**Self-driving disinfection robot: product brief**

**Who needs it**
- Hospitals, ambulance stations and care homes disinfect empty rooms between users. Staff should not have to carry a sprayer in or stay in the mist.
- We want an indoor robot that drives itself into a room, fills it with a dry mist of hydrogen peroxide (under 8%) and returns to charge.

**What it must do**
- Spray at least 7 l/h in droplets averaging 15 microns or less.
- Carry at least 12 l of liquid.
- Spray one full load and drive for 30 minutes on one charge.
- Travel at 1.2 m/s or more.
- Cross door sills up to 20 mm, the usual barrier-free limit.

**Size and strength**
- Pass a 700 mm clear opening. Length up to 1,000 mm when travelling, height up to 1,050 mm.
- At most 140 kg, filled.
- Withstand a 150 N hand leaning on the controls or on anything opened for refilling, and a 200 N slap on the emergency stop.

**Surroundings**
- Rooms at 10 to 30 °C, with its own mist in the air. IP20.
- A leaking container must not wet the electronics.
- Driverless-vehicle safety to ISO 3691-4.

**What it must fit**
- The liquid comes in 5 l jerrycans, 198 x 132 mm, 242 mm to the shoulder and 300 mm over the handle, with a DIN 45 neck. Staff must not pour it.
- Site docks give 29 V and 25 A through two sprung, upward-facing contacts, each 32 mm wide and 16 mm apart, working 51 mm above the floor.
- 24 V throughout, like our other machines.

**Business**
- 100 robots a year.
- Cost aim: €18,000 each for parts and labour.
- We are a small machine builder with a sheet-metal and machining shop. Tooling for the whole product is limited to €60,000, and fitters work with hand tools.

The designer's answer:

**What the brief loads onto the machine**

I plan for 120 kg, or 1,177 N. I size the castors as if two diagonal ones carried it all, about 590 N each. Twelve litres means three cans, so 15 l on board. The awkward load is the hand at refilling, because whatever opens will stand out from the machine.

**A base below, a spray module above**

The base holds drives, batteries and electronics, and ends in a deck 352 mm high. The module bolts to four M10 points on it. One frame for everything would save those joints, but would mix liquid and electronics and make two fitters wait for each other. Each deck point is a post directly over a castor bolt, so the module's weight runs straight down.

On the deck, cans stand in front and the compressor behind, with a stainless bulkhead between them. The covers are 890 mm long and 580 mm wide.

**Getting at three cans**

The cans stand side by side at 140 mm pitch, between side plates 420 mm apart. A fixed tank would use the space better, but staff would have to pour peroxide.

A hood hinged at its top rear edge, 875 mm up, and opened by 90 degrees would hold its front wall level at about 875 + 369 = 1,244 mm, over the cans and in the operator's face. I slide the hood forward by 528 mm on two ball slides instead. It needs free floor only at refilling, and no hose crosses to it.

The slides' detents hold the hood shut with 44 N, which a sill taken at 1 m/s may overcome. So a spring bolt in the hood's left flank drops into a hole in the side plate, and only a hand on its knob draws it. Staff pull it to open the hood, and once more on the way back, where it meets the plate's front edge.

The price of sliding is a long lever. A hand at the hood's front edge lies 776 mm ahead of the first fixed slide screw, so its moment is 150 x 0.776 = 116 N·m. The slides' 45 kg rating assumes a load spread along a drawer, so this needs a proof load. Tipping is safer: 150 x 0.649 = 97 N·m about the front castors, against 1,177 x 0.17 = 200 N·m if the mass centre lies within 100 mm of the middle.

**Making mist**

Spraying 15 l takes nearly two hours. At 100 l/min that is about 11,000 l of air; a 20 l bottle at 200 bar holds 4,000. So a 24 V oil-free compressor goes on board.

The cans cannot take pressure, so each of three nozzles draws its liquid by siphon through a normally closed valve. The air ring between the 1.45 mm tip and 1.8 mm orifice is 0.89 mm², which passes about 33 l/min at 3 bar. At an estimated 44 ml/min each, the output is 3 x 44 x 60 / 1,000 = 7.9 l/h. Nozzle parts are 316 stainless, with their fits turned in one grip so that tip and orifice run true.

The compressed air leaves at about 120 °C. A 3 W/K aftercooler against 2 W/K of air brings it to 30 + 90 x e^-1.5 = 50 °C in a 30 °C room, below the hoses' 60 °C.

**Drive wheels that stay on the floor**

Two driven wheels near the middle and four castors let it turn on the spot. Six rigid wheels would unload the drives over a dip, so each drive swings on an arm, 13 mm up and down. Its spring gives 8.7 x 29.5 = 257 N. With the lever and the drive's weight, a wheel bears about 320 N on the level and 180 N at full droop.

Each 0.7 N·m motor works through 6:1 and 20:50 gears: 0.7 x 15 x 0.86 = 9 N·m at the wheel, 18 at peak. Rolling and accelerating at 0.5 m/s² need about 84 N, or 2.6 N·m a wheel. At 230 rpm the 125 mm wheel runs at 1.5 m/s.

At peak the teeth carry 18 / 0.025 = 720 N, and the pinion sees 720 / (12 x 1 x 0.32) = 188 MPa at its roots and 475 x √(720 x 3.5 / (12 x 20 x 2.5)) = 973 MPa on its flanks, so the gears need hardened 42CrMo4; the model names no hardening yet. If a sill lifts half the robot on one wheel, the shaft's 12 mm seat sees 590 x 16 / 170 = 56 MPa of bending and, at peak torque, 18,000 / 339 = 53 MPa of shear; fatigue at keyway and shoulder is to be worked out. It runs in 6002 and 6902 bearings. The spring brake holds the motor shaft with 1 N·m.

**Seeing all round, and stopping**

One scanner leaves a blind rear; four cost too much. Two at opposite corners, sweeping 270 degrees each, cover every side. They look through a gap at 201 mm height, with 7 mm free above and at least 6 mm below. Two contactors in series cut the drives, and the safety controller also cuts valves and compressor.

**Dry, cool electronics**

The base's electronics sit inside welded steel walls under an aluminium lid on foam tape. Sealed, the bay would shed only about 3.6 W/K. An 80 mm fan instead blows filtered air up through the floor and out of twenty slots, 6 mm wide, under the top cover. At an estimated 33 m³/h the total is 13.9 W/K, so 105 W warms the air by about 8 K.

**Covers and metal for 100 a year**

Injection moulds for covers this large would break the €60,000 limit. Vacuum forming needs six tools for eight pieces, since the two side skirts share one, and the front and rear skirts another. It asks for draft, round edges and routed openings. ABS 3 mm thick weighs 3.1 kg/m², against 7.9 for 1 mm steel. Hood and rear shell are fixed by ABS strips bonded inside, so none of their fixing screws shows.

Sheet parts are laser cut and folded: S235, mostly welded and powder coated, in the base; stainless 304 beside the liquid; aluminium for the bay's lid and the plate under the compressor. Drive carriers and gear covers are milled aluminium. Black corner covers are printed in PA12, as two a robot do not repay a tool.

**Bought units, cables and hoses**

Gear motors, wheels, castors, scanners, slides, compressor, valves and controllers are bought. Two 24 V, 40 Ah packs hold 1.92 kWh. Spraying takes 1.9 h x (450 + 192) W = 1.22 kWh, and half an hour's driving about 0.15.

Drive cables rise through grommets with slack for the swing. One sealed plug joins base and module; a second serves the rear shell. Air runs in 8 mm push-in hose and a copper coil, with PTFE on the hot side.

**Assembly and service**

The chassis is welded and coated, then takes castors, bay fan, drives, electronics, skirts and lid. The top cover is clamped under the module. Nozzles stand on their own bracket, so they are plumbed and tried before the shell goes on. Fitters need only hand tools, once the shop has done the pressing-in. Four screws and one plug free the shell. Fuses and packs need the module off, a workshop job I accept for a closed bay.

**Check against the brief**

- **Output, 7 l/h:** 7.9 estimated; to be tested.
- **Droplets, 15 microns:** missed on paper. Handbook sums give about 60 microns at full flow. Nozzle trials come first. The three nozzles must give way to finer atomisers, picked by droplet size measured at 44 ml/min; if they need more air, that costs a larger compressor and aftercooler, and more battery.
- **Liquid, 12 l:** met, 15 l.
- **One charge:** about 1.37 of 1.92 kWh; to be tested.
- **Speed, 1.2 m/s:** met, 1.5 m/s, and 1.5 x 21 / 24 = 1.3 on nearly flat packs.
- **Sills, 20 mm:** to be tested at 0.3 m/s. At a crawl the wheels stall on them, so a robot halted at a sill backs off 200 mm and returns at 0.3 m/s. Reaching that takes 0.3² / (2 x 0.5) = 0.09 m; the rest lets the castors swing round. At 1 m/s the hood may jump its detents, which is why it has the bolt.
- **700 mm opening:** met, 617 mm with castors turned straight out.
- **Length and height:** met, 890 mm shut and about 928 mm over the stop button.
- **Mass, 140 kg:** met; planned at 120 kg, and summed piece by piece at about 124.
- **Hand and slap loads:** to be tested, the open slides first.
- **Rooms to 30 °C:** to be tested. The aftercooler draws in some warm bay air, which narrows its margin. Bearing its own mist isn't shown: the bay's filter stops droplets but not peroxide vapour, so the electronics' makers must confirm that their units stand it, or the bay needs a closed cooler.
- **IP20:** to be tested.
- **Driving and docking by itself:** not shown. Sensors and computer are drawn; the software, with the run-up at sills, must still be worked out and tried.
- **ISO 3691-4:** missed on paper. The scan plane, 201 mm up, passes just over the standard's lying test cylinder, 200 mm in diameter. The plane must drop, over flatter light strips and corner covers, until it cuts that cylinder on uneven floors too; the height is to be worked out. As the castor wheels swing just under the scanners, this takes scanners with a shallower foot, and the front camera must move. The rest is to be assessed.
- **Leaks:** to be tested. A drip tray 36 mm deep would hold 3.4 l, less than a full can, and staff could slip on the rest. At 58 mm it holds 5.5 l to the brim. That lifts the cans by 22 mm and leaves about 18 mm between their handles and the hood. What a second can leaks runs off outside the bay to the floor, a slipping hazard that stays open: the tray needs a leak alarm, which the model lacks.
- **Cans, dock and 24 V:** met. The 198 x 132 mm cans fit pockets 204 x 135 mm inside, and nobody pours. The contact pads, 32 mm wide and 16 mm apart, lie 51 mm up and carry 30 A. Only small parts take 5 V, made from the 24 V.
- **Cost, €18,000:** not costed. Formed covers, shared tools, two scanners and catalogue drives serve it.
- **Tooling, €60,000:** not costed; six forming tools, one extrusion die for the light strips and no injection moulds serve it.

I have yet to draw the finer atomisers, the lower scan plane and the tray's leak alarm, with all that they bring along; the model that follows shows the robot without them. All three hold up the robot's release.

design.py (build123d, millimetres) builds the pieces and their assembly, and ends with product, the parts list, where each made piece names the folder of its shop programs. Its other words: bodies: what moves as one, the first standing still; joins: how the copies of a body hold; joints: a tree, each at 0 in the pose drawn; stops: copies that meet at the end of a range; couples: gears, screws, belts and cables; rolls: how it runs on the floor; springs: their two ends; cables: drawn only; order: each copy with the way it comes from, and how far; show: about six seconds of the product at work; along: threaded on before the wire is fixed; yearly: how many are made in a year; spec: the ratings, loads, sizes and flows of such a product; drives: what moves each axis. Part 1 of 5:

FILE: design.py
"""Dry-mist disinfection robot: a spray module with a sliding hood, on a two-wheel mobile base.

+x points to the rear, -y to the robot's left."""
import collections
import functools
import itertools
import math

from build123d import *


FOOT = (Align.CENTER, Align.CENTER, Align.MIN)
HANG = (Align.CENTER, Align.CENTER, Align.MAX)
SIDES = (-1, 1)
CORNERS = [(sx, sy) for sx in SIDES for sy in SIDES]
FAR = 1500  # reach of a cut that runs right through
CLEAR = {3: 3.4, 4: 4.5, 5: 5.5, 6: 6.6, 10: 11}  # ISO 273 clearance holes
PITCH = {3: 0.5, 4: 0.7, 5: 0.8, 6: 1, 10: 1.5, 12: 1.75}
G18, G18_PITCH, G18_CORE = 9.73, 0.907, 8.8  # ISO 228 G1/8 ports
CLINCH, STUD = (5.4, 7.9, 2), 4  # an M4 self-clinching nut: hole, body, height; the hole of a flush-head M4 stud
HOSE = 8  # outside diameter of every air and liquid line

# ---------------------------------------------------------------- main sizes
LENGTH, WIDTH = 890, 580
CLEARANCE = 50  # under the skirts and the battery wells
DECK_Z = 352  # top of the base
MODULE_X, MODULE_Y, FOOT_R = 391, 244, 10  # half length, half width and corners of the module's foot
WALL, SHELL_WALL = 3, 3.5  # of the formed covers
RIM_Z, SKIN_Z = DECK_Z + 2, DECK_Z - 8  # lower edge of hood and shell; their tools run past it
SIDE_LEAN = 0.031  # the flanks lean in, mm a mm
HOOD_TRAVEL = 528
SEAM_LEAN, SEAM_GAP, SEAM_TOP = 2.3, 2, 803  # the seam leans back by this angle, up to the brow's lip
SEAM_LONG, SEAM_R = 462, 11
LIP_X, LIP_R, LIP_PROUD = -20, 820, 4  # the lip's edge in plan, and how far it stands over the hood

# ---------------------------------------------------------------- hood
NOSE_X, NOSE_Y, NOSE_LEAN, NOSE_SIDE_LEAN, NOSE_R = -373, 236, 0.05, 0.036, 55
CROWN_AT, CROWN_R = (525, -1256), 2200  # arc of the shoulders, seen from the side
TROUGH_AT, TROUGH_R, TROUGH_CROSS_R = (722, -1225), 2200, 850
TROUGH_Y, TROUGH_FLARE = 56, 0.094  # the trough's walls open rearward and upward
TROUGH_RIM_R, TROUGH_FOOT_R = 12, 14
RECESS_X, RECESS_LEAN, RECESS_R = -348, 0.12, 10  # back of the nose recess, at deck height
APRON_LEAN, APRON_Z, APRON_CONE = 0.12, 456, 0.45
CHIN_Z, CHIN_Y, CHIN_FLARE = 513, 98, 0.25  # the apron rises under the nose recess
RIDGE_X, RIDGE_ANGLE, RIDGE_R = -303, 48, 35  # the diagonal ridge leaves the apron here
STEP_R = 19  # round of ridge and apron

# ---------------------------------------------------------------- rear shell
BACK_LEAN, BACK_CONE = -0.03, 0.2  # the back overhangs its foot
BAND_TOP, BAND_SLOPE, BAND_CROWN, BAND_R, BAND_EDGE = (50, 924), 5, 1000, 58, 13
BAND_X, BAND_LEAN, BAND_CORNER = 212, 0.095, 25  # rear edge of the raised band, at the ledge
LEDGE_Z, NOTCH_Z, NOTCH_Y = 558, 450, 70
STEP, BACK_STEP = 7, 3  # the rear panels lie this far under the band
BACK_TOP, BACK_SLOPE, BACK_R = (180, 891), 11, 42
TRAY_AT, TRAY_Y, TRAY_FLARE, TRAY_R = (195, 876), 142, 0.11, 22  # floor and rim of the tablet's channel
NICHE_X, NICHE_Y = 126, (58, 141)  # the two button pockets
BROW_AT, BROW_TILT, BROW_Y, BROW_TURN, BROW_R = (-3, 862), 40, 64, 16, 8  # the three nozzle facets
NOZZLE_UP, NOZZLE_OUT = 44, 41  # a nozzle's place on its facet
TABLET, TABLET_AT, VESA = (170, 256, 9), 97, 75  # VESA 75 holes; its middle lies this far down the channel
BUTTON_AT, BUTTON_HOLE = (-19, 99), 22.5  # IEC 60947-5-1 panel holes
PEDESTAL, PEDESTAL_EDGE = (56, 8), 1.5  # under the stop button
DISPLAY, DISPLAY_X, DISPLAY_Z = (18, 50), 157, 913

# ---------------------------------------------------------------- top cover and skirts
COVER_Z, COVER_R, COVER_EDGE, COVER_LEAN = 208, 36, 8, 0.02
COVER_WAIST = (14, 8)  # ends and sides are drawn in between the corners
COVE_R, COVE_Z, COVE_SLOPES, COVE_CORNER = 72, 372, (4, 18, 32, 46, 60, 72, 80), 0.7
SKIRT_TOP, SKIRT_ARCH, SKIRT_DEEP, SKIRT_R, SKIRT_DRAFT = 172, 134, 44, 9, 3
SIDE_SKIRT, END_SKIRT = (370, 174), (215, 104)  # half lengths over and between the wheel arches
END_SKIRT_X = 440
ARCH_R, SKIRT_CORNER, SKIRT_END_LEAN = 42, 19, 0.8
SIDE_SCREWS, END_SCREWS, SKIRT_SCREW_OUT = (-240, -80, 80, 240), (-90, 90), 12
SONARS, SONAR_Z, SENSOR_D, SENSOR_HOLE = (-186, -161, 161, 186), 154, 16, 16.25  # M16 x 1 barrels
STRIP_IN, STRIP_OUT, STRIP_TOP, STRIP_T = 5, 42, (33, 21), 3  # light strip, from the ledge's inner edge; it ends 7 under the scan plane
TAPE, TAPE_OUT = (10, 2), 27
TAPE_PLUG, TAPE_SCREW = (10, 7, 12), (-182, 14)  # the rear tape's connector; its screw, along the strip and up its face
GASKET, FOAM = 1, 1.5  # a formed wall is uneven on its outer side, so lights and sonars lie on something soft; squeezed and free
SLEEVE, SLEEVE_HOLE = (6, WALL + GASKET + STRIP_T), 7  # the skirts' screws clamp on sleeves, and leave the plastics free to stretch

# ---------------------------------------------------------------- chassis
SHEET = 2
PLATE, PLATE_T, PLATE_Z = (422, 272), 4, SKIRT_TOP - WALL  # half sizes; its top carries the skirts' ledges
DIAGONAL = 555  # x + y along the cut corners
RING, RING_HIGH = (382, 228), 138  # the wall round the electronics
BAY_SEAL, BAY_EAVES, BAY_STAYS = (10, 3, 2), 5, [(125, 212), (366, 135)]  # its lid: foam tape (width, free, squeezed), overhang, standoffs
BAY_Z = PLATE_Z + RING_HIGH + BAY_SEAL[2]
POST, POST_FLATS, POST_SPIGOT, POST_THREADS = (308, 208), 27, 18, (22, 25)  # four M10 deck points, over the castors
POST_WASHER, POST_NECK = (30, 2), WALL + 1.6  # a rubber washer presses the top cover up against the module
POST_HOLE, POST_COLLAR = 33, (44, 3)  # a foam collar closes the lid round each post
WELL_X, WELL = 222, (247, 171)
BATTERY, BATTERY_PLUG = (244, 168, 150), 90
STRAP_W, STRAP_SCREW_Y, STRAP_PAD = 40, 103, (3, 2)  # foam, free and squeezed
DRIVE_WAY, END_WAY, GROMMET_HOLE = (75, 60), (363, 72), 25  # cables rise through the plate here
LIGHT_WAYS, LIGHT_WAY_Z, CABLE_HOLE = (95, -150), 183, 12  # along the side wall and the end wall
RISER, RISER_D, RISER_HIGH = (75, 0), 40, 57  # an M40 x 1.5 socket on the lid joins the module to the base
SCANNER, SCANNER_Z, SCANNER_R, SCANNER_HOUSING = (394, 240), 127, 42, (216, 284)  # the scan plane lies 201 high, midway between strips and cover
SCANNER_BACK = (sum(SCANNER) - DIAGONAL) / math.sqrt(2)
SCANNER_SCREWS, SCANNER_PLUG = [(-14, 276), (14, 276), (0, 226)], (0, 252)  # across its back, height
SHIM = 1  # peel shims under the three screws level the scan plane in steps of 0.06 degrees
CORNER_TOP, CORNER_NECK, CORNER_WALL, MAGNET_Y = 195, 80, 2.5, 31
TONGUE, TONGUE_PLAY = (72, 40), 0.3  # a corner cover slides on to a tongue of the base plate
SOCKET_Y, SOCKET_Z, SOUNDER = 12, 182, (-60, 240)
ANTENNA, ANTENNA_AT = (20, 27, 10), (-200, 240)  # dome, its height, barrel; one on each side wall, outside the metal bay and under the top cover
CAMERA, CAMERA_Z, CAMERA_STANDOFF, CAMERA_SCREWS = (13, 90, 12), 186, 30, (-39, 39)  # it lies inside the front light strip
CAMERA_LENSES, LENS, LENS_HOLE = (-25, 25), (8, 8.5), 9  # the lenses end flush with the strip, and see their full 58 degrees
DOCK, DOCK_Z, DOCK_SCREWS, DOCK_PAD = (30, 130, 40), 72, (-55, 55), (130, 30, 6)
BAY_FAN, BAY_FAN_AT = (80, 71.5, 76, 34), (54, -126)  # side, screw pitch, duct and hub; it stands on the plate, with its filter underneath
BAY_SLOT, BAY_SLOT_PITCH, BAY_SLOTS = (40, 6), 12, 5  # the air's way out: length and width, too narrow for the finger of IP20
BAY_VENTS, BAY_VENT_Z = (-248, -152), 236  # two rows of slots in each side wall, beside computer and router, and under the top cover
# electrical units, all bought for air of 55 C or more: length, width, height and number of sockets; then each copy's place and turn
UNIT_SIZE = {"Motor controller": (140, 110, 34, 10), "Computer": (130, 96, 54, 10), "Router": (100, 80, 30, 6), "Safety controller": (120, 90, 70, 14),
             "Fuse block": (110, 56, 30, 7), "Contactor": (56, 44, 58, 3), "Converter": (130, 60, 40, 2)}
UNITS = {"Motor controller": [(0, 0, 90)], "Computer": [(-215, 168, 0)], "Router": [(-215, -168, 0)], "Safety controller": [(195, 168, 0)],
         "Fuse block": [(-35, 187, 0)], "Contactor": [(-50, -135, 0), (-50, -187, 0)], "Converter": [(0, 122, 0)]}
EAR, EAR_T, SOCKET_H = 8, 2, 5  # a unit's screws stand this far off its ends
POWER_BOARD, POWER_AT, BOARD_T, BOARD_EDGE, STANDOFF = (130, 80), (200, -168), 1.6, 5, 8
POWER_PLUGS = {"supply": (-42, 30), "switch": (-42, -30), "computer": (-18, 30), "router": (2, 30), "safety": (22, 30), "module": (42, 30),
               "bay fan": (55, 18), "light bus": (-27, -30), **{f"light {k}": (-12 + 17 * k, -30) for k in range(4)}}

# ---------------------------------------------------------------- wheels and drives
WHEEL_D, WHEEL_W, TRACK, AXLE_X = 125, 32, 445, 38
CASTOR_H, CASTOR_TRAIL, CASTOR_STEM, CASTOR_HEAD, STEM_HOLE, SPACER_D = 155, 38, 35, 50, 12.5, 48
MODULE, PINION_TEETH, GEAR_TEETH, BACKLASH, PLANET_RATIO = 1, 20, 50, 0.08, 6
MOTOR_ANGLE, CENTRES = 135, MODULE * (PINION_TEETH + GEAR_TEETH) / 2
MOTOR_AT = (CENTRES * math.cos(math.radians(MOTOR_ANGLE)), CENTRES * math.sin(math.radians(MOTOR_ANGLE)))
MOTOR_D, MOTOR_PILOT, MOTOR_PCD, MOTOR_SHAFT = 60, 32, 45, 10
GEARBOX_L, MOTOR_L, BRAKE_L, ENCODER_L = 38, 70, 29, 13
LID_Z, CASE_Z, CASE_OUT = 156, 170, 205  # inner faces of gear cover and carrier, outer face of the carrier
GEAR_Z, GEAR_W, PINION_W, ROOM_DEEP, ROOM_GAP = 172, 12, 14, 18, 2
PINION_Z = GEAR_Z - (PINION_W - GEAR_W) / 2
OUTER_BEARING, INNER_BEARING, SEAL = (15, 32, 9, 20.4), (15, 28, 7, 19.2), (15, 26, 7)  # 6002 and 6902 with their inner rings; DIN 3760 A
OUTER_SEAT, INNER_SEAT = OUTER_BEARING[1] + 0.01, INNER_BEARING[1] + 0.01  # H7: the outer rings carry a standing load, and slip in
JOURNAL_PRESS, END_PLAY = 0.01, 0.2  # k5; the inner bearing floats by the play in the cover's seat
SHAFT_SHOULDER, LID_RELIEF = 19, (22, 2)
HUB_SEAT, HUB_Z, HUB_L, RIM_D = 12, TRACK / 2 - WHEEL_W / 2, 24, 104
WHEEL_KEY, PINION_KEY = (4, 20, 2.5, 1.8), (3, 10, 1.8, 1.4)  # DIN 6885 A: section, length, depth in shaft and in hub
CARRIER_TOP = 44
CARRIER_OUTLINE = [(40, -32), (40, CARRIER_TOP), (-158, CARRIER_TOP), (-158, 4), (-76, 4), (-40, -32)]
LID_OUTLINE = [(40, -32), (40, 40), (-5, 56), (-44, 56), (-71, 30), (-71, -1), (-40, -32)]
CASE_SCREWS, CASE_DOWELS, CASE_CORNER, DOWEL = [(31, -23), (31, 30), (-31, -23), (-63, 14)], [(34, 4), (-48, -6)], 8, (5, 16)
DOWEL_PRESS, DOWEL_SLIP = DOWEL[0] - 0.02, DOWEL[0] + 0.03  # in the carrier, and in the cover
CASE_EDGE = 0.4  # chamfer round the outlines of carrier and cover, and at the mouths of their seats
CASE_THREAD, SEAT_THREAD, END_THREAD, MOTOR_HEADS = 13, 10, 12, (8, 5)  # depths of the threads; counterbores
PIVOT, STOP, PIN_D, BUSH_D, BUSH_L = (-140, 24), (-92, 24), 12, 14, 12
STOP_HOLE, STOP_SLEEVE, STOP_PRESS = 27, 21, 0.6
SWING = math.degrees(2 * math.asin((STOP_SLEEVE - PIN_D) / 4 / (STOP[0] - PIVOT[0])))
LUG_T, LUG_GAP, LUG_R = 6, 1.5, 16
PIN_IN, PIN_OUT, PIN_PLAY, PIN_FLAT = CASE_OUT - CASE_Z + 2 * (LUG_GAP + LUG_T) + 2, 14, 0.04, 3.5  # from the outer lug's face; the slot's floor from the axis
KEEPER_T, KEEPER_HIGH, KEEPER_PLAY = 4, 22, 0.3  # one plate lies in the slots of both pins, as an axle holder of DIN 15058 does
KEEPER_AT, KEEPER_SCREWS = ((PIVOT[0] + STOP[0]) / 2, PIVOT[1]), (-8, 8)
# At 8.7 N/mm a wheel bears 320 N on the level, and still 180 N in a dip of 13.
SPRING_X, SPRING_D, SPRING_WIRE, SPRING_COILS, SPRING_FREE, SEAT_T, SEAT_H = 16, 34, 3.6, 7, 84, 2, 12
SEAT_D, SEAT_SPIGOT, SEAT_LEAD = SPRING_D + 1, SPRING_D - 2 * SPRING_WIRE - 0.6, 2
SPRING_Y, SPRING_L = (CASE_Z + CASE_OUT) / 2, PLATE_Z - PLATE_T - WHEEL_D / 2 - CARRIER_TOP - 2 * SEAT_T

# ---------------------------------------------------------------- module frame
FRAME_Y = 210  # inner faces of the cheeks
TRAY_T = 3  # the can tray carries a hand that leans on the open hood
FLOOR_Z, FLOOR_X, FLANGE_X, FLANGE_Y = 420, -292, -327, 230  # the can tray: floor, front web, foot
FLOOR_Y, SHOULDER_Z, FLANGE_R = FRAME_Y - 3 * TRAY_T, FLOOR_Z - 4 * TRAY_T, 6  # the web steps in to the floor's width at its shoulders
SHEET_EDGE = 0.3  # chamfer on the edges of tray and cheeks, which a hand meets at each refill
BULKHEAD_X, BULKHEAD_FOLD, BULKHEAD_LEAN, TIE_SCREWS = 23, 692, 10, (182, 26)  # the screws stand this far out, and up from the fold
SHELF_Z, SHELF_DEEP, SHELF_FALL = 789, 94, 5  # the shelf sheds drips forward, into the wet bay
CHEEK_OUTLINE = [(-288, 357), (284, 357), (284, 560), (150, 716), (10, 716), (-6, 650), (-20, 631), (-288, 563)]
TRAY_SCREWS, TRAY_SCREW_Z, TRAY_TAB = (-269, 12), 381, 22
BULKHEAD_SCREWS, BULKHEAD_SCREW_X = (442, 570, 670), 40
MOUNT_PLATE, MOUNT_T, MOUNT_FLANGE, MOUNT_SCREWS = (30, 384), 4, (62, 276), (90, 240)
VENT_Z, VENT_D, GUARD_T = 651, 48, 3
VENT_FAN, DECK_FAN, FAN_T = (60, 50, 57, 31), (120, 105, 116, 42), 25  # side, screw pitch, duct and hub
FILTER_T, FILTER_MAT = 10, 6  # under the deck fan; its mat pulls out rearward
CAN, CAN_X, CAN_PITCH, CAN_CHAMFER = (198, 132, 242), -180, 140, 14  # length, width, height to the shoulder
CAN_ROOF, CAN_HANDLE, NECK_X, NECK_Z, NECK_D, CAP = (274, 31), (300, 17), 58, 278, 45, (54, 24)  # DIN 45 neck
POCKET, POCKET_T, POCKET_X, POCKET_SCREWS, LEVEL_Z, DRAIN_D = (207, 138, 145), 1.5, CAN_X, (-50, 50), 30, 10
NUT_ROOM = 12  # a hole in each long wall of a pocket, for the nut of a slide's first screw
LEVEL_HEAD = (22, 1.2, 20)  # diameter, height and slope of a sensor's head: a can's heel slides off it
DRIP, DRIP_X, DRIP_WALL, DRIP_PLAY = (250, 420, 58), -128, 2, 3  # 5.5 l to the brim, for a full can; with the hood open it pulls out through either cheek
SLIDE_L, SLIDE_H, SLIDE_DEEP, SLIDE_T, SLIDE_X, SLIDE_Z = 500, 45, 12.7, 1.2, -180, 500  # the common 45 x 12.7 section
MIDDLE_TRAVEL, SLIDE_FIXED, SLIDE_MOVING = 250, (37, 290, 440), (30, 85, 140)  # screws, back from the front ends
HOOD_BLOCK, HOOD_BLOCK_X = (150, 36), 10
SHELL_STRIP, SHELL_BRACKET, SHELL_Z, SHELL_SCREWS, SHELL_SCREW_Y = (15, 16, 130), (30, 62, 229), 620, (-30, 30), 223
HOOD_SWITCH, HOOD_SWITCH_AT = (44, 14, 16), (-45, 545)
LATCH_AT, LATCH_PAD, LATCH_NUT = (-45, 546), (40, 8), (24, 8)  # the hood's bolt drops into the left cheek's spare cable hole; diameter and thickness of pad and nut
LATCH_HEAD, LATCH_BARREL, LATCH_PIN, LATCH_KNOB, LATCH_TRAVEL = (28, 4), 20, (8, 23), (25, 14), 8  # the pin's diameter, and its reach when pulled

# ---------------------------------------------------------------- spray system but for the nozzles' tips
COMPRESSOR_X, COMPRESSOR_FEET, COMPRESSOR_OUTLET, BUFFER, LEG = 205, (76, 97), (-42, -97, 185), (20, 25, 18), (10, 40, 14)
RELAY_AT = (335, 130, 90)
AFTERCOOLER, HEADER, AFTERCOOLER_OUTLET = 26, 16, 36  # it lies on the deck fan: height, width of its headers, place of its outlet
AIR_X = 47  # the air line lies in this plane, behind the bulkhead
REGULATOR, REGULATOR_AT, RELIEF, RELIEF_AT = 50, (-130, 640), 50, (-155, 438)  # length and place of each
COOLER, COOLER_R = [(-52, 640), (-52, 530), (-185, 530), (-185, 484), (-52, 484), (-52, 438)], 16
MANIFOLD, MANIFOLD_X, MANIFOLD_PORTS, MANIFOLD_SCREWS, MANIFOLD_THREAD = (30, 150, 25), 72, (-55, -28, 55), [(9, -42), (9, 12)], 8  # along the shelf
VALVE, VALVE_AXIS, VALVE_REACH, VALVE_COIL, VALVE_DROOP = (26, 22, 28), 16, 30, (24, 42), 28  # it screws into its nozzle, with the inlet forward and down
# In a nozzle z = 0 is the brow's outer face. The three stand on a bracket of their own, and only look through the shell.
NOZZLE_HOLE, NOZZLE_FLATS, NOZZLE_L, NOZZLE_SHOULDER, NOZZLE_NOSE = 24, 30, 30, -13.5, -7
NOZZLE_PORTS, NOZZLE_SCREW_X, CROSS_HOLE, PORT_DEEP = {-1: -21, 1: -35.5}, 10, 4, 7.4  # air on -x, liquid on +x; a screw passes opposite each
NOZZLE_THREAD, NOSE_LEAD, CAP_RING = 18, 0.8, (11, 3)  # M18 x 1 for the air cap, which stops on the shoulder; O-ring between nose and cap
PILOT, PILOT_PLAY, PILOT_DRILL, ROOM_FLOOR = 10, 0.02, 9.7, -23.5  # the tip's four lands centre it in the reamed body, and the cap on the tip
CAP_FLOOR = NOZZLE_NOSE + 0.8 * CAP_RING[1]
CAP_THREAD, CAP_PILOT, CAP_THROAT = CAP_FLOOR - 1.6, -1.1, (6, 0.7)
AIR_CAP, CAP_POINT, CAP_FLATS = (22, -3.5), (3, 4), (24, -5.5)  # foot and point of its cone, top of its hexagon: each a size and its z
# The ring between tip and orifice is 0.89 mm2. At 3 bar each nozzle takes 33 l/min, a third of what the compressor gives.
# Its 44 ml/min of liquid need 5.8 to 8.2 kPa of suction, from a full can to an empty one; the valves are pulsed to even that out.
AIR_ORIFICE, TIP_D, TIP_BORE, TIP_TOP = 1.8, 1.45, 0.7, CAP_POINT[1] + 0.3
TIP_FLATS, TIP_LANDS, TIP_LEAD, TIP_NECK, TIP_THREAD = 8, (-17, -2.3), 0.3, 7.5, 6.5  # square bar; the air passes round the neck and along the flats
TIP_WAY, TIP_RELIEF, TIP_ROOT, TIP_STRAIGHT, TIP_FINE = 3, 4.6, 4.5, 2.5, 5.5  # the needle: its root, its straight end, the length of its fine bore
BRACKET_Y, BRACKET_BEND, BRACKET_FOOT, BRACKET_STUDS, BRACKET_RIM = 107, -64, (22, 13), (-90, 0, 90), 3  # its foot: length, place of the studs
SHELL_SOCKET, SHELL_SOCKET_AT, SHELL_PLUG = (25, 14), (30, 178), (30, 34, 28)  # M25 x 1.5, on the shelf; the angled plug's diameter, height and reach
BOX, BOX_AT, BOX_T, BOX_SCREWS, SPRAY_BOARD = (140, 116, 40), (118, 585), 3, (-35, 35), (110, 80)
SPRAY_PLUGS = {name: (-39 + 13 * k, y) for y, row in ((33, ("valve 0", "valve 1", "valve 2", "pressure", "tablet", "start", "display")),
                                                      (-33, ("supply", "link", "contactor", "hood", "level 0", "level 1", "level 2"))) for k, name in enumerate(row)}
END_PLUGS = {"vent fan": (-48, 14), "deck fan": (-48, 2), "safety": (-48, -12)}
SPRAY_PLUGS |= END_PLUGS
SENSOR_WAY = (170, 452)  # the sensors' cables pass the bulkhead here
FITTING_H, ELBOW_H, ELBOW_REACH, TUBE_IN = 21, 15, 23.5, 15  # push-in fittings G1/8 x 8
ELBOW_DROOP, SUPPLY_BOW, DELIVERY_BOW = 15, (-201, 42), (60, 66)  # where the middle of a bow lies, in y or x, and the radius of its bends
FEED_ARCH = [(22, 0, 770), (60, 0.05, 808)]  # a feed tube's points: behind its cap, share of the way across to its valve, height


# ---------------------------------------------------------------- datums worked out from the sizes
def sloped_plane(at, slope):
    """A plane through (x, z) that falls toward the rear."""
    return Plane(Location((at[0], 0, at[1]), (0, slope, 0)))


def brow_plane(k):
    """The facet of the left (-1), middle (0) or right (1) nozzle: z points the way it sprays, y up the facet."""
    middle = Plane((BROW_AT[0], 0, BROW_AT[1]), x_dir=(0, -1, 0), z_dir=(-math.cos(math.radians(BROW_TILT)), 0, math.sin(math.radians(BROW_TILT))))
    return Plane(middle.location * Location((-k * BROW_Y, 0, 0), (0, -k * BROW_TURN, 0)))


def seam_plane(s):
    """Through the seam's foot on the left (-1) or right (1) flank, parallel to the other flank: x runs rearward, y up."""
    return Plane((0, s * MODULE_Y, DECK_Z), x_dir=(1, 0, 0), z_dir=(0, -1, s * SIDE_LEAN))


def flank_y(z, wall):
    """The inner face of hood or shell."""
    return MODULE_Y - wall - SIDE_LEAN * (z - DECK_Z)


def corners(x, y):
    return [(sx * x, sy * y) for sx, sy in CORNERS]


def ears(name, x, y, turn):
    """The two screws of an electrical unit."""
    reach = UNIT_SIZE[name][0] / 2 + EAR
    return [(x + s * reach * math.cos(math.radians(turn)), y + s * reach * math.sin(math.radians(turn))) for s in SIDES]


def wing_plane(s):
    """The outer face of the rear wall's left (-1) or right (1) wing, at floor level: y points up."""
    out = Vector(1, s, 0).normalized()
    return Plane(Vector(SCANNER[0], s * SCANNER[1], 0) - out * SCANNER_BACK, x_dir=Vector(0, 0, 1).cross(out), z_dir=out)


def strip_face(x, up):
    """A place on a light strip's leaning face, seen from the ledge: z points out of it."""
    foot, slope = Vector(x, -STRIP_OUT, STRIP_T), Vector(0, STRIP_OUT - STRIP_TOP[0], STRIP_TOP[1] - STRIP_T).normalized()
    return Plane(foot + slope * up, x_dir=(1, 0, 0), z_dir=Vector(1, 0, 0).cross(slope)).location


def motor_screws():
    return [(MOTOR_AT[0] + x, MOTOR_AT[1] + y) for x, y in (tuple(at.position)[:2] for at in PolarLocations(MOTOR_PCD / 2, 4))]


def board_holes(size):
    return corners(size[0] / 2 - BOARD_EDGE, size[1] / 2 - BOARD_EDGE)


SEAM = sloped_plane((0, DECK_Z), 90 + SEAM_LEAN)
LATCH_SEAT = Plane((LATCH_AT[0], -flank_y(LATCH_AT[1], 0), LATCH_AT[1]), x_dir=(-1, 0, 0), z_dir=(0, -1, SIDE_LEAN)).location  # on the left flank of the shut hood
TRAY = sloped_plane(TRAY_AT, BACK_SLOPE).location
LEDGE = Rot(SKIRT_DRAFT - 90, 0, 0)  # a skirt's ledge, seen from the skirt
NOZZLES = [brow_plane(k).location * Pos(-k * NOZZLE_OUT, NOZZLE_UP, 0) for k in (-1, 0, 1)]
STOP_BUTTON, START_BUTTON = (TRAY * Pos(BUTTON_AT[0], s * BUTTON_AT[1], 0) for s in (1, -1))
TABLET_SCREWS = [TRAY * Pos(TABLET_AT + x, y, 0) for x, y in corners(VESA / 2, VESA / 2)]
SHELL_HOLES = [*((at, NOZZLE_HOLE) for at in NOZZLES), (STOP_BUTTON, BUTTON_HOLE), (START_BUTTON, BUTTON_HOLE),
               *((at, CLEAR[4]) for at in TABLET_SCREWS), (TRAY * Pos(TABLET_AT, 0, 0), 20)]
BUFFERS = [(COMPRESSOR_X + x, y) for x, y in corners(*COMPRESSOR_FEET)]
COVER_HOLES = [*((at, POST_SPIGOT + 2) for at in corners(*POST)), *((at, 16) for at in BUFFERS), (RISER, RISER_D + 14), ((COMPRESSOR_X, 0), DECK_FAN[2])]
DECK_FAN_STUDS = [(COMPRESSOR_X + x, y) for x, y in corners(DECK_FAN[1] / 2, DECK_FAN[1] / 2)]
BAY_FAN_STUDS, BAY_FILTER_STUDS = ([(BAY_FAN_AT[0] + s * BAY_FAN[1] / 2, BAY_FAN_AT[1] + s * diagonal * BAY_FAN[1] / 2) for s in SIDES] for diagonal in (1, -1))
CANS = [k * CAN_PITCH for k in (-1, 0, 1)]
END_TURNS = [Rot(0, 0, 0), Rot(0, 0, 180)]  # the rear end of the base, and the front
# the ledge of each skirt: x along it, -y outward from its inner edge
SIDE_LEDGES = [turn * Pos(0, SKIRT_DEEP - WIDTH / 2, SKIRT_TOP) for turn in END_TURNS]
END_LEDGES = [turn * Rot(0, 0, 90) * Pos(0, SKIRT_DEEP - END_SKIRT_X, SKIRT_TOP) for turn in END_TURNS]
SKIRT_SCREWS = [ledge * Pos(x, -SKIRT_SCREW_OUT, 0) for ledges, xs in ((SIDE_LEDGES, SIDE_SCREWS), (END_LEDGES, END_SCREWS)) for ledge in ledges for x in xs]
LENS_SEATS = [Location((x, -STRIP_OUT, CAMERA_Z - SKIRT_TOP - GASKET), (90, 0, 0)) for x in CAMERA_LENSES]
STAYS = [at for stay in BAY_STAYS for at in corners(*stay)]
BULKHEAD = Plane.YZ.offset(BULKHEAD_X + SHEET)  # its rear face
FOLD = sloped_plane((BULKHEAD_X + SHEET / 2, BULKHEAD_FOLD), BULKHEAD_LEAN - 90).offset(SHEET / 2)  # the front face above its fold: x runs up
KNEE = (BULKHEAD_X + SHEET / 2 + (SHELF_Z - BULKHEAD_FOLD) * math.tan(math.radians(BULKHEAD_LEAN)), SHELF_Z)
SHELF = sloped_plane(KNEE, -SHELF_FALL).offset(SHEET / 2)  # its top face
TIE_SEATS = [(TIE_SCREWS[1], s * TIE_SCREWS[0]) for s in SIDES]


# ================================================================ helpers
def cut_off(origin, normal, d=0):
    """Takes away what lies beyond a plane, moved in by d."""
    split(bisect_by=Plane(origin, z_dir=normal).offset(-d), keep=Keep.BOTTOM)


def sharp_edges(shape, concave=False, least=12):
    """The edges where two faces meet at an angle, either the outer or the inner ones."""
    faces = {}
    for face in shape.faces():
        for edge in face.edges():
            faces.setdefault(edge, []).append(face)
    found = []
    for edge, pair in faces.items():
        if len(pair) == 2:
            at = edge @ 0.5
            a, b = (face.normal_at(at) for face in pair)
            if a.get_angle(b) > least and shape.is_inside(at + (a - b).normalized() * 0.05, 1e-4) == concave:
                found.append(edge)
    return ShapeList(found)


def tapered_block(z0, z1, section):
    """A ruled body between two rounded rectangles; section(z) gives x0, x1, the half width and the corner radius."""
    with BuildPart() as block:
        for z in (z0, z1):
            x0, x1, half, r = section(z)
            with BuildSketch(Plane.XY.offset(z)):
                with Locations(((x0 + x1) / 2, 0)):
                    RectangleRounded(x1 - x0, 2 * half, r)
        loft(ruled=True)
    return block.part


def drill(plane, points, d, depth):
    """Holes from a plane, against its z."""
    with Locations(plane), Locations(*points):
        Cylinder(d / 2, depth, align=HANG, mode=Mode.SUBTRACT)


def tap(plane, points, d, depth):
    """Blind tapped holes; the core hole goes three pitches deeper."""
    drill(plane, points, d, depth)
    drill(plane, points, d - PITCH[d], depth + 3 * PITCH[d])


def rod(d, z0, z1, mode=Mode.ADD):
    with Locations((0, 0, min(z0, z1))):
        Cylinder(d / 2, abs(z1 - z0), align=FOOT, mode=mode)


def block(x, y, z, mode=Mode.ADD):
    """A box between two values of each coordinate."""
    with Locations((min(x), min(y), min(z))):
        Box(*(abs(b - a) for a, b in (x, y, z)), align=Align.MIN, mode=mode)


def rims(shape, *places):
    """The circular edges at (diameter, z)."""
    return [e for e in shape.edges().filter_by(GeomType.CIRCLE) if any(abs(2 * e.radius - d) < 1e-3 and abs(e.arc_center.Z - z) < 1e-3 for d, z in places)]


def hexagon(flats, z0, z1, mode=Mode.ADD):
    """A hexagonal prism with two corners on x."""
    with BuildSketch(Plane.XY.offset(z0)) as section:
        RegularPolygon(flats / 2, 6, major_radius=False)
    extrude(section.sketch, amount=z1 - z0, mode=mode)


def folded(plane, points, t):
    """The section of a folded sheet, from the line along its middle. Every bend has one thickness as its inner radius."""
    line = [Vector(p) for p in points]
    normals = [(b - a).normalized().cross(Vector(0, 0, 1)) for a, b in itertools.pairwise(line)]
    mitres = [(m + n) / (1 + m.dot(n)) for m, n in itertools.pairwise([normals[0], *normals, normals[-1]])]
    faces = {s: [p + m * (s * t / 2) for p, m in zip(line, mitres)] for s in SIDES}
    with BuildSketch() as section:
        Polygon(*faces[1], *faces[-1][::-1], align=None)
        for k, s in itertools.product(range(1, len(line) - 1), SIDES):
            outside = s * normals[k - 1].cross(normals[k]).Z > 0
            fillet(section.vertices().sort_by_distance(faces[s][k])[0], 2 * t if outside else t)
    return plane * section.sketch


def open_box(length, width, height, t):
    """A box of four flanges on one floor, with a square relief at each corner; outer sizes."""
    with BuildPart() as box:
        for plane, across, along in ((Plane.XZ, length, width), (Plane.YZ, width, length)):
            half = (across - t) / 2
            extrude(folded(plane, [(-half, height), (-half, t / 2), (half, t / 2), (half, height)], t), amount=along / 2 - 3 * t, both=True)
    return box.part


# ================================================================ skins
# Each skin is a solid, d inside the outer face: d = 0 is the look, d = WALL the forming tool.
@functools.cache
def nose_skin(d):
    """The hood's upper body: two shoulders with the trough and the nose recess between them."""
    back = 84
    with BuildPart() as shoulder:
        with BuildSketch(Plane.XZ):
            with Locations(CROWN_AT):
                Circle(CROWN_R - d)
            with Locations((back, SKIN_Z)):
                Rectangle(FAR, FAR, align=(Align.MAX, Align.MIN), mode=Mode.INTERSECT)
        extrude(amount=-WIDTH)
        cut_off((NOSE_X, 0, DECK_Z), (-1, 0, NOSE_LEAN), d)
        cut_off((0, NOSE_Y, DECK_Z), (0, 1, NOSE_SIDE_LEAN), d)
        fillet([e for e in shoulder.edges() if e.center().Y > 1 and e.center().X < back - 1 and e.center().Z > DECK_Z], NOSE_R - d)
        cut_off((0, TROUGH_Y, 0), (TROUGH_FLARE, -1, TROUGH_FLARE), d)
        wall = shoulder.faces().sort_by(Axis.Y)[0]
        fillet([e for e in wall.edges() if e.center().X < back - 1 and e.center().Z > DECK_Z], TROUGH_RIM_R - d)
    with BuildPart() as floor:
        half = NOSE_Y - NOSE_R - 10
        with BuildSketch(Plane.YZ.offset(TROUGH_AT[0])):
            with Locations((0, TROUGH_AT[1])):
                Rectangle(2 * half, TROUGH_R + 100, align=(Align.CENTER, Align.MIN))
            with Locations((0, TROUGH_AT[1] + TROUGH_R + TROUGH_CROSS_R)):
                Circle(TROUGH_CROSS_R + d, mode=Mode.SUBTRACT)
        revolve(axis=Axis((TROUGH_AT[0], 0, TROUGH_AT[1]), (0, -1, 0)), revolution_arc=60)
        cut_off((0, 0, SKIN_Z), (0, 0, -1))
        cut_off((back, 0, 0), (1, 0, 0))
        cut_off((RECESS_X, 0, DECK_Z), (-1, 0, RECESS_LEAN), d)
        fillet([e for e in floor.edges() if abs(e.center().Y) < 1 and e.center().X < 0 and e.center().Z > CHIN_Z], RECESS_R - d)
    with BuildPart() as nose:
        add([floor.part, shoulder.part, mirror(shoulder.part, Plane.XZ, mode=Mode.PRIVATE)])
        fillet(sharp_edges(nose.part, concave=True), TROUGH_FOOT_R + d)
    return nose.part


@functools.cache
def apron_skin(d):
    """The hood's lower body: the apron with its conical corners, and the flanks up to the diagonal ridge."""
    back, top = 80, SEAM_TOP + 25
    with BuildPart() as apron:
        add(tapered_block(SKIN_Z, top, lambda z: (-MODULE_X + APRON_LEAN * (z - DECK_Z) + d, 500, MODULE_Y - SIDE_LEAN * (z - DECK_Z) - d, FOOT_R + APRON_CONE * (z - DECK_Z) - d)))
        with BuildPart(mode=Mode.INTERSECT):
            with BuildSketch(Plane.XZ) as side:
                rise = math.tan(math.radians(RIDGE_ANGLE))
                knee = RIDGE_X + d * math.tan(math.radians(RIDGE_ANGLE / 2))
                Polygon((-500, 300), (back, 300), (back, APRON_Z - d + (back - knee) * rise), (knee, APRON_Z - d), (-500, APRON_Z - d), align=None)
                fillet(side.vertices().sort_by_distance((knee, APRON_Z))[0], RIDGE_R + d)
            extrude(amount=WIDTH, both=True)
            with BuildSketch(Plane.YZ.offset(-500)) as chin:
                flare = math.tan(math.atan(1 / CHIN_FLARE) / 2)
                half, high = CHIN_Y - d * flare, CHIN_Z - APRON_Z
                Polygon((-half - CHIN_FLARE * high - 40, APRON_Z - d - 9), (half + CHIN_FLARE * high + 40, APRON_Z - d - 9), (half + CHIN_FLARE * high + 40, APRON_Z - d), (half + CHIN_FLARE * high, APRON_Z - d), (half, CHIN_Z - d),
                        (-half, CHIN_Z - d), (-half - CHIN_FLARE * high, APRON_Z - d), (-half - CHIN_FLARE * high - 40, APRON_Z - d), align=None)
                fillet(chin.vertices().group_by(Axis.Y)[-1], STEP_R + 3 - d)
                fillet(chin.vertices().filter_by(lambda v: abs(abs(v.X) - half - CHIN_FLARE * high) < 0.01), STEP_R + d)
            extrude(amount=500 + RECESS_X + 28)
        ledge = [e for e in sharp_edges(apron.part) if DECK_Z + 60 < e.center().Z and e.center().X < back - 1 and (e.center().X < NOSE_X + 6 or abs(e.center().Y) > CHIN_Y + 60)]
        fillet([e for e in ledge if abs((e @ 0).Y + (e @ 1).Y) > 1 or e.center().X < NOSE_X + 6], STEP_R - d)
    return apron.part


@functools.cache
def hood_skin(d):
    with BuildPart() as skin:
        add([nose_skin(d), apron_skin(d)])
    return skin.part


def band_cutter(d):
    """What the raised band leaves free at the rear: the sunk panels and the notch in the back."""
    top = BAND_TOP[1] + 30
    with BuildPart() as cutter:
        with BuildSketch(Plane.XZ) as side:
            x = BAND_X - d * math.tan(math.atan(1 / BAND_LEAN) / 2)
            Polygon((x, LEDGE_Z - d), (500, LEDGE_Z - d), (500, top), (x - BAND_LEAN * (top - LEDGE_Z + d), top), align=None)
            fillet(side.vertices().sort_by_distance((x, LEDGE_Z))[0], BAND_CORNER + d)
        extrude(amount=WIDTH, both=True)
        with BuildSketch(Plane.YZ.offset(MODULE_X - 45)) as notch:
            half, high = NOTCH_Y + d * math.tan(math.atan(1 / TRAY_FLARE) / 2), LEDGE_Z - NOTCH_Z
            wide = half + TRAY_FLARE * high
            Polygon((-half, NOTCH_Z - d), (half, NOTCH_Z - d), (wide, LEDGE_Z - d), (wide + 30, LEDGE_Z - d), (wide + 30, LEDGE_Z + 9), (-wide - 30, LEDGE_Z + 9), (-wide - 30, LEDGE_Z - d), (-wide, LEDGE_Z - d), align=None)
            fillet(notch.vertices().group_by(Axis.Y)[0], 10 + d)
            fillet(notch.vertices().filter_by(lambda v: abs(abs(v.X) - wide) < 0.01), BAND_EDGE + 4 - d)
        extrude(amount=100)
    return cutter.part


@functools.cache
def band_skin(d):
    """The rear shell's raised part: foot, flanks and the band over the top that carries the brow."""
    front, top = -95, BAND_TOP[1] + 25
    with BuildPart() as band:
        add(tapered_block(SKIN_Z, top, lambda z: (-400, MODULE_X - BACK_LEAN * (z - DECK_Z) - d, MODULE_Y - SIDE_LEAN * (z - DECK_Z) - d, FOOT_R + BACK_CONE * (z - DECK_Z) - d)))
        cut_off((front, 0, 0), (-1, 0, 0))
        with Locations(sloped_plane(BAND_TOP, BAND_SLOPE).offset(-BAND_CROWN)):
            Cylinder(BAND_CROWN - d, FAR, rotation=(0, 90, 0), mode=Mode.INTERSECT)
        add(band_cutter(d), mode=Mode.SUBTRACT)
        fillet([e for e in band.edges() if e.bounding_box().min.Z > SEAM_TOP and e.bounding_box().size.X > 100], BAND_R - d)
        for s in SIDES:  # button pockets
            with BuildPart(mode=Mode.SUBTRACT) as pocket:
                with Locations((NICHE_X, s * sum(NICHE_Y) / 2, TRAY_AT[1] - 15)):
                    Box(200, 200, 200, align=(Align.CENTER, Align.CENTER, Align.MIN))
                cut_off((NICHE_X, 0, BAND_TOP[1] - 10), (-1, 0, -0.5), -d)
                cut_off((0, s * NICHE_Y[0], BAND_TOP[1] - 10), (0, -s, -0.2), -d)
                cut_off((0, s * NICHE_Y[1], BAND_TOP[1] - 10), (0, s, -0.2), -d)
                fillet([e for e in pocket.edges() if e.center().X < NICHE_X and e.bounding_box().size.Z > 100], 8 + d)
        fillet([e for e in sharp_edges(band.part) if e.bounding_box().size.Z > 25 and e.bounding_box().size.Z < 70 and NICHE_X + 30 < e.center().X < BAND_X and abs(e.center().Y) < NICHE_Y[1] + 5], BAND_EDGE + 4 - d)
        for k in (-1, 0, 1):
            cut_off(brow_plane(k).origin, brow_plane(k).z_dir, d)
        facets = lambda e: sum(abs(brow_plane(k).to_local_coords(e @ 0.5).Z + d) < 0.01 for k in (-1, 0, 1))
        fillet([e for e in band.edges() if facets(e) == 2], 3 * BROW_R - d)
        fillet([e for e in sharp_edges(band.part, least=20) if e.center().X < NICHE_X - 20 and e.bounding_box().max.Z > SEAM_TOP and facets(e)], BROW_R - d)
        rim = [e for e in sharp_edges(band.part, least=25) if e.center().Z > BAND_TOP[1] - 30 and abs(e.center().Y) < 1 and e.center().X > NICHE_X]
        fillet(rim, BAND_EDGE - d)
    return band.part


@functools.cache
def back_skin(d):
    """The rear shell's sunk part: two shoulders with the tablet's channel between them."""
    front, low = NICHE_X - 20, NOTCH_Z - 30
    top, tray = sloped_plane(BACK_TOP, BACK_SLOPE), sloped_plane(TRAY_AT, BACK_SLOPE)
    with BuildPart() as shoulder:
        with Locations((front + 50, 0, LEDGE_Z - 60)):
            Box(FAR, FAR, FAR, align=Align.MIN)
        cut_off(top.origin, top.z_dir, d)
        cut_off((MODULE_X - BACK_STEP, 0, DECK_Z), (1, 0, BACK_LEAN), d)
        cut_off((0, MODULE_Y - STEP, DECK_Z), (0, 1, SIDE_LEAN), d)
        free = lambda e: e.center().X > front + 51 and e.center().Z > LEDGE_Z
        fillet([e for e in shoulder.edges() if e.center().Y > 1 and free(e)], BACK_R - d)
        cut_off((0, TRAY_Y, TRAY_AT[1]), (0, -1, TRAY_FLARE), d)
        fillet([e for e in shoulder.faces().sort_by(Axis.Y)[0].edges() if free(e)], TRAY_R - d)
    with BuildPart() as channel:
        with Locations((front, 0, low)):
            Box(FAR, 2 * TRAY_Y + 40, FAR, align=(Align.MIN, Align.CENTER, Align.MIN))
        cut_off(tray.origin, tray.z_dir, d)
        cut_off((MODULE_X - STEP, 0, DECK_Z), (1, 0, BACK_LEAN), d)
        fillet(channel.edges().filter_by(Axis.Y).sort_by(Axis((0, 0, 0), (1, 0, 1)))[-1], 36 - d)
    with BuildPart() as back:
        add([channel.part, shoulder.part, mirror(shoulder.part, Plane.XZ, mode=Mode.PRIVATE)])
    return back.part


@functools.cache
def shell_skin(d):
    with BuildPart() as lip:
        add(nose_skin(d - LIP_PROUD))
        cut_off((-60, 0, 0), (-1, 0, 0))
        with BuildPart(mode=Mode.SUBTRACT):
            Box(FAR, FAR, 2 * FAR)
            cut_off((0, 0, SEAM_TOP - 30), (0, 0, -1))
            for k in (-1, 0, 1):
                cut_off(brow_plane(k).origin, brow_plane(k).z_dir, 9)
    with BuildPart() as skin:
        add([band_skin(d), back_skin(d), lip.part])
    return skin.part


def waisted_outline(inset):
    """The top cover in plan: four round corners joined by hollow arcs."""
    cx, cy, r = LENGTH / 2 - COVER_R, WIDTH / 2 - COVER_R, COVER_R - inset
    end, side = (2 * math.atan(waist / span) for waist, span in zip(COVER_WAIST, (cy, cx)))
    on = lambda sx, sy, angle: (sx * (cx + r * math.cos(angle)), sy * (cy + r * math.sin(angle)))
    with BuildSketch() as outline:
        with BuildLine():
            for sx, sy in CORNERS:
                ThreePointArc(on(sx, sy, -end), on(sx, sy, math.pi / 4), on(sx, sy, math.pi / 2 + side))
            for s in SIDES:
                ThreePointArc(on(s, -1, -end), (s * (cx + r - COVER_WAIST[0]), 0), on(s, 1, -end))
                ThreePointArc(on(-1, s, math.pi / 2 + side), (0, s * (cy + r - COVER_WAIST[1])), on(1, s, math.pi / 2 + side))
        make_face()
    return outline.sketch

@functools.cache
def cover_skin(d):
    """The base's top cover: an upright rim, a round edge, and a cove that rises to the deck."""
    with BuildPart() as rim:
        for z in (COVER_Z - 8, DECK_Z + 10):
            with BuildSketch(Plane.XY.offset(z)):
                add(waisted_outline(d + COVER_LEAN * (z - COVER_Z)))
        loft(ruled=True)
        with BuildPart(mode=Mode.INTERSECT):
            for slope in COVE_SLOPES:
                sin, cos = math.sin(math.radians(slope)), math.cos(math.radians(slope))
                out = COVE_R * (1 - sin)
                with BuildSketch(Plane.XY.offset(COVE_Z - (COVE_R + d) * cos)):
                    RectangleRounded(2 * (MODULE_X + out - d * sin), 2 * (MODULE_Y + out - d * sin), FOOT_R + 3 + out * COVE_CORNER - d * sin)
            base = loft()
            extrude(base.faces().sort_by(Axis.Z)[0], amount=120)
        fillet([e for e in sharp_edges(rim.part) if COVER_Z < e.center().Z < DECK_Z - 15], COVER_EDGE - d)
    with BuildPart() as cover:
        add(rim.part)
        cut_off((0, 0, DECK_Z), (0, 0, 1), d)
        fillet(cover.faces().sort_by(Axis.Z)[-1].edges(), COVER_EDGE - d)
    return cover.part


@functools.cache
def skirt_skin(over, between, d):
    """A skirt as its tool lies: x along it, y up, z outward, with the trimmed edge on z = 0. In the robot it is tipped by the draft, so that its ledge lies level."""
    draft = math.tan(math.radians(SKIRT_DRAFT))
    arch, foot, end = SKIRT_ARCH - SKIRT_TOP - 2, CLEARANCE - SKIRT_TOP, over + 25
    with BuildSketch() as outline:
        Polygon((-end, 0), (-end, arch), (-between - 14, arch), (-between, foot), (between, foot), (between + 14, arch), (end, arch), (end, 0), align=None)
        fillet(outline.vertices().group_by(Axis.Y)[0], SKIRT_CORNER)
        fillet(outline.vertices().filter_by(lambda v: abs(abs(v.X) - between - 14) < 0.01), ARCH_R)
    with BuildPart() as skirt:
        for z in (-8, SKIRT_DEEP + 12):
            with BuildSketch(Plane.XY.offset(z)):
                add(outline.sketch)
                offset(amount=-d - draft * z, kind=Kind.INTERSECTION)
        loft(ruled=True)
        face = Plane(LEDGE * sonar_seat(0))
        cut_off(face.origin, face.z_dir, d)
        fillet([e for e in sharp_edges(skirt.part) if e.center().Z > SKIRT_DEEP - 10], SKIRT_R - d)
    return skirt.part


# ================================================================ formed covers
def make_hood():
    with BuildPart() as hood:
        add(hood_skin(0))
        add(hood_skin(WALL), mode=Mode.SUBTRACT)
        cut_off((0, 0, RIM_Z), (0, 0, -1))
        cut_off(SEAM.origin, SEAM.z_dir, SEAM_GAP / 2)
        with Locations((LIP_X + LIP_R, 0, SEAM_TOP)):  # it stops short of the brow's lip
            Cylinder(LIP_R + SEAM_GAP, 200, align=FOOT, mode=Mode.SUBTRACT)
        with Locations(LATCH_SEAT):
            Cylinder(SENSOR_HOLE / 2, 4 * WALL, mode=Mode.SUBTRACT)
    return hood.part


def make_rear_shell():
    with BuildPart() as shell:
        add(shell_skin(0))
        add(shell_skin(SHELL_WALL), mode=Mode.SUBTRACT)
        cut_off((0, 0, RIM_Z), (0, 0, -1))
        with BuildSketch(Plane.XY.offset(SEAM_TOP)):  # the lip's curved edge
            Rectangle(200, FAR)
            with Locations((LIP_X + LIP_R, 0)):
                Circle(LIP_R, mode=Mode.SUBTRACT)
        extrude(amount=200, mode=Mode.SUBTRACT)
        for s in SIDES:  # the flanks end at the seam, under the lip
            with BuildSketch(seam_plane(s)):
                with Locations(Rot(0, 0, -SEAM_LEAN) * Pos(SEAM_GAP / 2, SEAM_LONG)):
                    RectangleRounded(200, FAR, SEAM_R, align=(Align.MAX, Align.MAX))
            extrude(amount=WIDTH / 2, both=True, mode=Mode.SUBTRACT)
        with BuildSketch(Plane.XY.offset(DISPLAY_Z - 10)):
            with Locations((DISPLAY_X, 0)):
                RectangleRounded(*DISPLAY, 3)
        extrude(amount=30, mode=Mode.SUBTRACT)
        for at, d in SHELL_HOLES:
            with Locations(at):
                Cylinder(d / 2, 4 * WALL, mode=Mode.SUBTRACT)
    return shell.part


def make_top_cover():
    with BuildPart() as cover:
        add(cover_skin(0))
        add(cover_skin(WALL), mode=Mode.SUBTRACT)
        cut_off((0, 0, COVER_Z), (0, 0, -1))
        for (x, y), d in COVER_HOLES:
            with Locations((x, y, DECK_Z)):
                Cylinder(d / 2, 4 * WALL, mode=Mode.SUBTRACT)
    return cover.part


def skirt(size, screws, sonars=()):
    """An open pan whose ends are cut back at a slant, to clear the scanners."""
    with BuildPart() as pan:
        add(skirt_skin(*size, 0))
        add(skirt_skin(*size, WALL), mode=Mode.SUBTRACT)
        cut_off((0, 0, 0), (0, 0, -1))
        for s in SIDES:
            end = Plane(LEDGE * Plane((s * size[0], -SKIRT_DEEP, 0), z_dir=(s, SKIRT_END_LEAN, 0)).location)
            cut_off(end.origin, end.z_dir)
        for at, d in skirt_holes(screws, sonars):
            with Locations(at):
                Cylinder(d / 2, 4 * WALL, mode=Mode.SUBTRACT)
    return pan.part


def skirt_holes(screws, sonars=()):
    return [(LEDGE * Pos(x, -SKIRT_SCREW_OUT, 0), SLEEVE_HOLE) for x in screws] + [(LEDGE * sonar_seat(x), SENSOR_HOLE) for x in sonars]


def sonar_seat(x):
    return Pos(x, -SKIRT_DEEP, SONAR_Z - SKIRT_TOP) * Rot(90, 0, 0)


def make_side_skirt():
    return skirt(SIDE_SKIRT, SIDE_SCREWS)


def make_front_skirt():
    return skirt(END_SKIRT, END_SCREWS)


def make_rear_skirt():
    return skirt(END_SKIRT, END_SCREWS, SONARS)


@functools.cache
def drip_skin(d):
    """The drip tray, upside down as it is formed."""
    draft = math.tan(math.radians(5))
    with BuildPart() as tub:
        add(tapered_block(-8, DRIP[2] - d, lambda z: (-(x := DRIP[0] / 2 - d - draft * z), x, DRIP[1] / 2 - d - draft * z, 24 - d - draft * z)))
        fillet(tub.faces().sort_by(Axis.Z)[-1].edges(), 10 - d)
    return tub.part


def make_drip_tray():
    """The pockets drain into it. What it can't hold runs over the deck, and outside the bay to the floor."""
    with BuildPart() as tray:
        add(drip_skin(0))
        add(drip_skin(DRIP_WALL), mode=Mode.SUBTRACT)
        cut_off((0, 0, 0), (0, 0, -1))
    return tray.part


# ================================================================ chassis
def plate_taps():
    """The base plate's tapped holes, by thread."""
    return {3: [(POWER_AT[0] + x, POWER_AT[1] + y) for x, y in board_holes(POWER_BOARD)],
            4: [tuple(at.position)[:2] for at in SKIRT_SCREWS] + [ear for name, places in UNITS.items() for at in places for ear in ears(name, *at)]
            + corners(WELL_X, STRAP_SCREW_Y) + STAYS + [(AXLE_X + SPRING_X, s * SPRING_Y) for s in SIDES]}


def make_base_plate():
    top = Plane.XY.offset(PLATE_Z)
    with BuildPart() as plate:
        with BuildSketch(top) as outline:
            Rectangle(2 * PLATE[0], 2 * PLATE[1])
            chamfer(outline.vertices(), sum(PLATE) - DIAGONAL)
            fillet(outline.vertices(), 8)
            with Locations(*[turn * Location(wing_plane(-1).origin, 45) for turn in END_TURNS]):
                RectangleRounded(TONGUE[0], 2 * TONGUE[1], 4)
            with GridLocations(2 * WELL_X, 0, 2, 1):
                RectangleRounded(*WELL, SHEET, mode=Mode.SUBTRACT)
        extrude(amount=-PLATE_T)
        drill(top, corners(*POST), STEM_HOLE, PLATE_T)
        drill(top, [(DRIVE_WAY[0], s * DRIVE_WAY[1]) for s in SIDES] + [(s * END_WAY[0], s * END_WAY[1]) for s in SIDES], GROMMET_HOLE, PLATE_T)
        drill(top, [BAY_FAN_AT], BAY_FAN[2], PLATE_T)
        drill(top, BAY_FAN_STUDS + BAY_FILTER_STUDS, STUD, PLATE_T)
        for d, points in plate_taps().items():
            drill(top, points, d, PLATE_T)
    return plate.part


def make_battery_well():
    return open_box(WELL[0] + 2 * SHEET, WELL[1] + 2 * SHEET, PLATE_Z - PLATE_T - CLEARANCE, SHEET)


def make_dock_pad():
    with BuildPart() as pad:
        with BuildSketch():
            RectangleRounded(*DOCK_PAD[:2], 4)
        extrude(amount=DOCK_PAD[2])
        drill(Plane.XY.offset(DOCK_PAD[2]), [(x, 0) for x in DOCK_SCREWS], 4, DOCK_PAD[2])
    return pad.part


def make_battery_strap():
    side, foot, top = (BATTERY[1] + SHEET) / 2 + 1, STRAP_SCREW_Y + 10, CLEARANCE + SHEET + BATTERY[2] + STRAP_PAD[1] - PLATE_Z + SHEET / 2
    half = [(foot, SHEET / 2), (side, SHEET / 2), (side, top)]
    with BuildPart() as strap:
        extrude(folded(Plane.YZ, half + [(-y, z) for y, z in half[::-1]], SHEET), amount=STRAP_W / 2, both=True)
        drill(Plane.XY.offset(SHEET), [(0, s * STRAP_SCREW_Y) for s in SIDES], CLEAR[4], SHEET)
    return strap.part


def make_side_wall():
    """Its ends meet the wings of the end walls."""
    with BuildPart() as wall:
        with BuildSketch():
            with Locations((0, PLATE_Z)):
                Rectangle(2 * (DIAGONAL - RING[1] + SHEET / 2 - 0.75 * SHEET * math.sqrt(2)), RING_HIGH, align=(Align.CENTER, Align.MIN))
            with Locations((LIGHT_WAYS[0], LIGHT_WAY_Z)):
                Circle(CABLE_HOLE / 2, mode=Mode.SUBTRACT)
            with Locations(ANTENNA_AT):
                Circle(SENSOR_HOLE / 2, mode=Mode.SUBTRACT)
            with Locations(*[(x, BAY_VENT_Z) for x in BAY_VENTS]), GridLocations(BAY_SLOT_PITCH, 0, BAY_SLOTS, 1):
                SlotOverall(*BAY_SLOT, rotation=90, mode=Mode.SUBTRACT)
        extrude(amount=SHEET / 2, both=True)
    return wall.part


def make_end_wall():
    """One wing carries a scanner; the other the charging socket and brake switch, or the battery switch and main switch."""
    x, diagonal = RING[0] - SHEET / 2, DIAGONAL - SHEET / math.sqrt(2)
    half = [(diagonal - RING[1] + SHEET / 2, RING[1] - SHEET / 2), (x, diagonal - x)]
    face = Plane.YZ.offset(RING[0])
    with BuildPart() as wall:
        extrude(folded(Plane.XY.offset(PLATE_Z), half + [(x, -y) for x, y in half[::-1]], SHEET), amount=RING_HIGH, dir=(0, 0, 1))
        drill(face, [(LIGHT_WAYS[1], LIGHT_WAY_Z)], CABLE_HOLE, SHEET)
        drill(face, [SOUNDER], SENSOR_HOLE, SHEET)
        drill(face, [(y, CAMERA_Z) for y in CAMERA_SCREWS], CLEAR[3], SHEET)
        drill(wing_plane(1), SCANNER_SCREWS, CLEAR[5], SHEET)
        drill(wing_plane(1), [SCANNER_PLUG], SENSOR_HOLE, SHEET)
        drill(wing_plane(-1), [(s * SOCKET_Y, SOCKET_Z) for s in SIDES], SENSOR_HOLE, SHEET)
    return wall.part


def bay_outline(out):
    """The ring of walls in plan, this far outside their faces."""
    with BuildSketch() as outline:
        Rectangle(2 * (RING[0] + out), 2 * (RING[1] + out))
        chamfer(outline.vertices(), sum(RING) - DIAGONAL + out * (2 - math.sqrt(2)))
        fillet(outline.vertices(), 8 + out)
    return outline.sketch


def make_bay_lid():
    """It keeps mist and leaks from above off the electronics."""
    top = Plane.XY.offset(SHEET)
    with BuildPart() as lid:
        extrude(bay_outline(BAY_EAVES), amount=SHEET)
        drill(top, corners(*POST), POST_HOLE, SHEET)
        drill(top, STAYS, CLEAR[4], SHEET)
        drill(top, [RISER], RISER_D + 0.5, SHEET)
    return lid.part


def make_lug():
    """In the frame of a drive."""
    top = PLATE_Z - PLATE_T - WHEEL_D / 2
    with BuildPart() as lug:
        with BuildSketch() as outline:
            with Locations((PIVOT[0] - LUG_R, top)):
                Rectangle(STOP[0] - PIVOT[0] + 2 * LUG_R, top - PIVOT[1] + LUG_R, align=(Align.MIN, Align.MAX))
            fillet(outline.vertices().group_by(Axis.Y)[0], LUG_R)
        extrude(amount=LUG_T)
        drill(Plane.XY.offset(LUG_T), [PIVOT, STOP], PIN_D, LUG_T)
        drill(Plane.XY.offset(LUG_T), [(KEEPER_AT[0] + x, KEEPER_AT[1]) for x in KEEPER_SCREWS], 4, LUG_T)
    return lug.part


def make_post():
    """The castor's stem screws in from below, the module's screw from above; the top cover lies on a washer round its neck."""
    length = DECK_Z - PLATE_Z
    with BuildPart() as post:
        hexagon(POST_FLATS, 0, length - POST_NECK)
        rod(POST_SPIGOT, length - POST_NECK, length)
        chamfer(rims(post.part, (POST_SPIGOT, length)), 0.5)
        tap(Plane.XY.offset(length), [(0, 0)], 10, POST_THREADS[0])
        tap(Plane.YX, [(0, 0)], 12, POST_THREADS[1])
    return post.part


def make_castor_spacer():
    length = PLATE_Z - PLATE_T - CASTOR_H
    with BuildPart() as spacer:
        rod(SPACER_D, 0, length)
        chamfer(rims(spacer.part, (SPACER_D, length)), 0.5)
        rod(STEM_HOLE, 0, length, Mode.SUBTRACT)
    return spacer.part
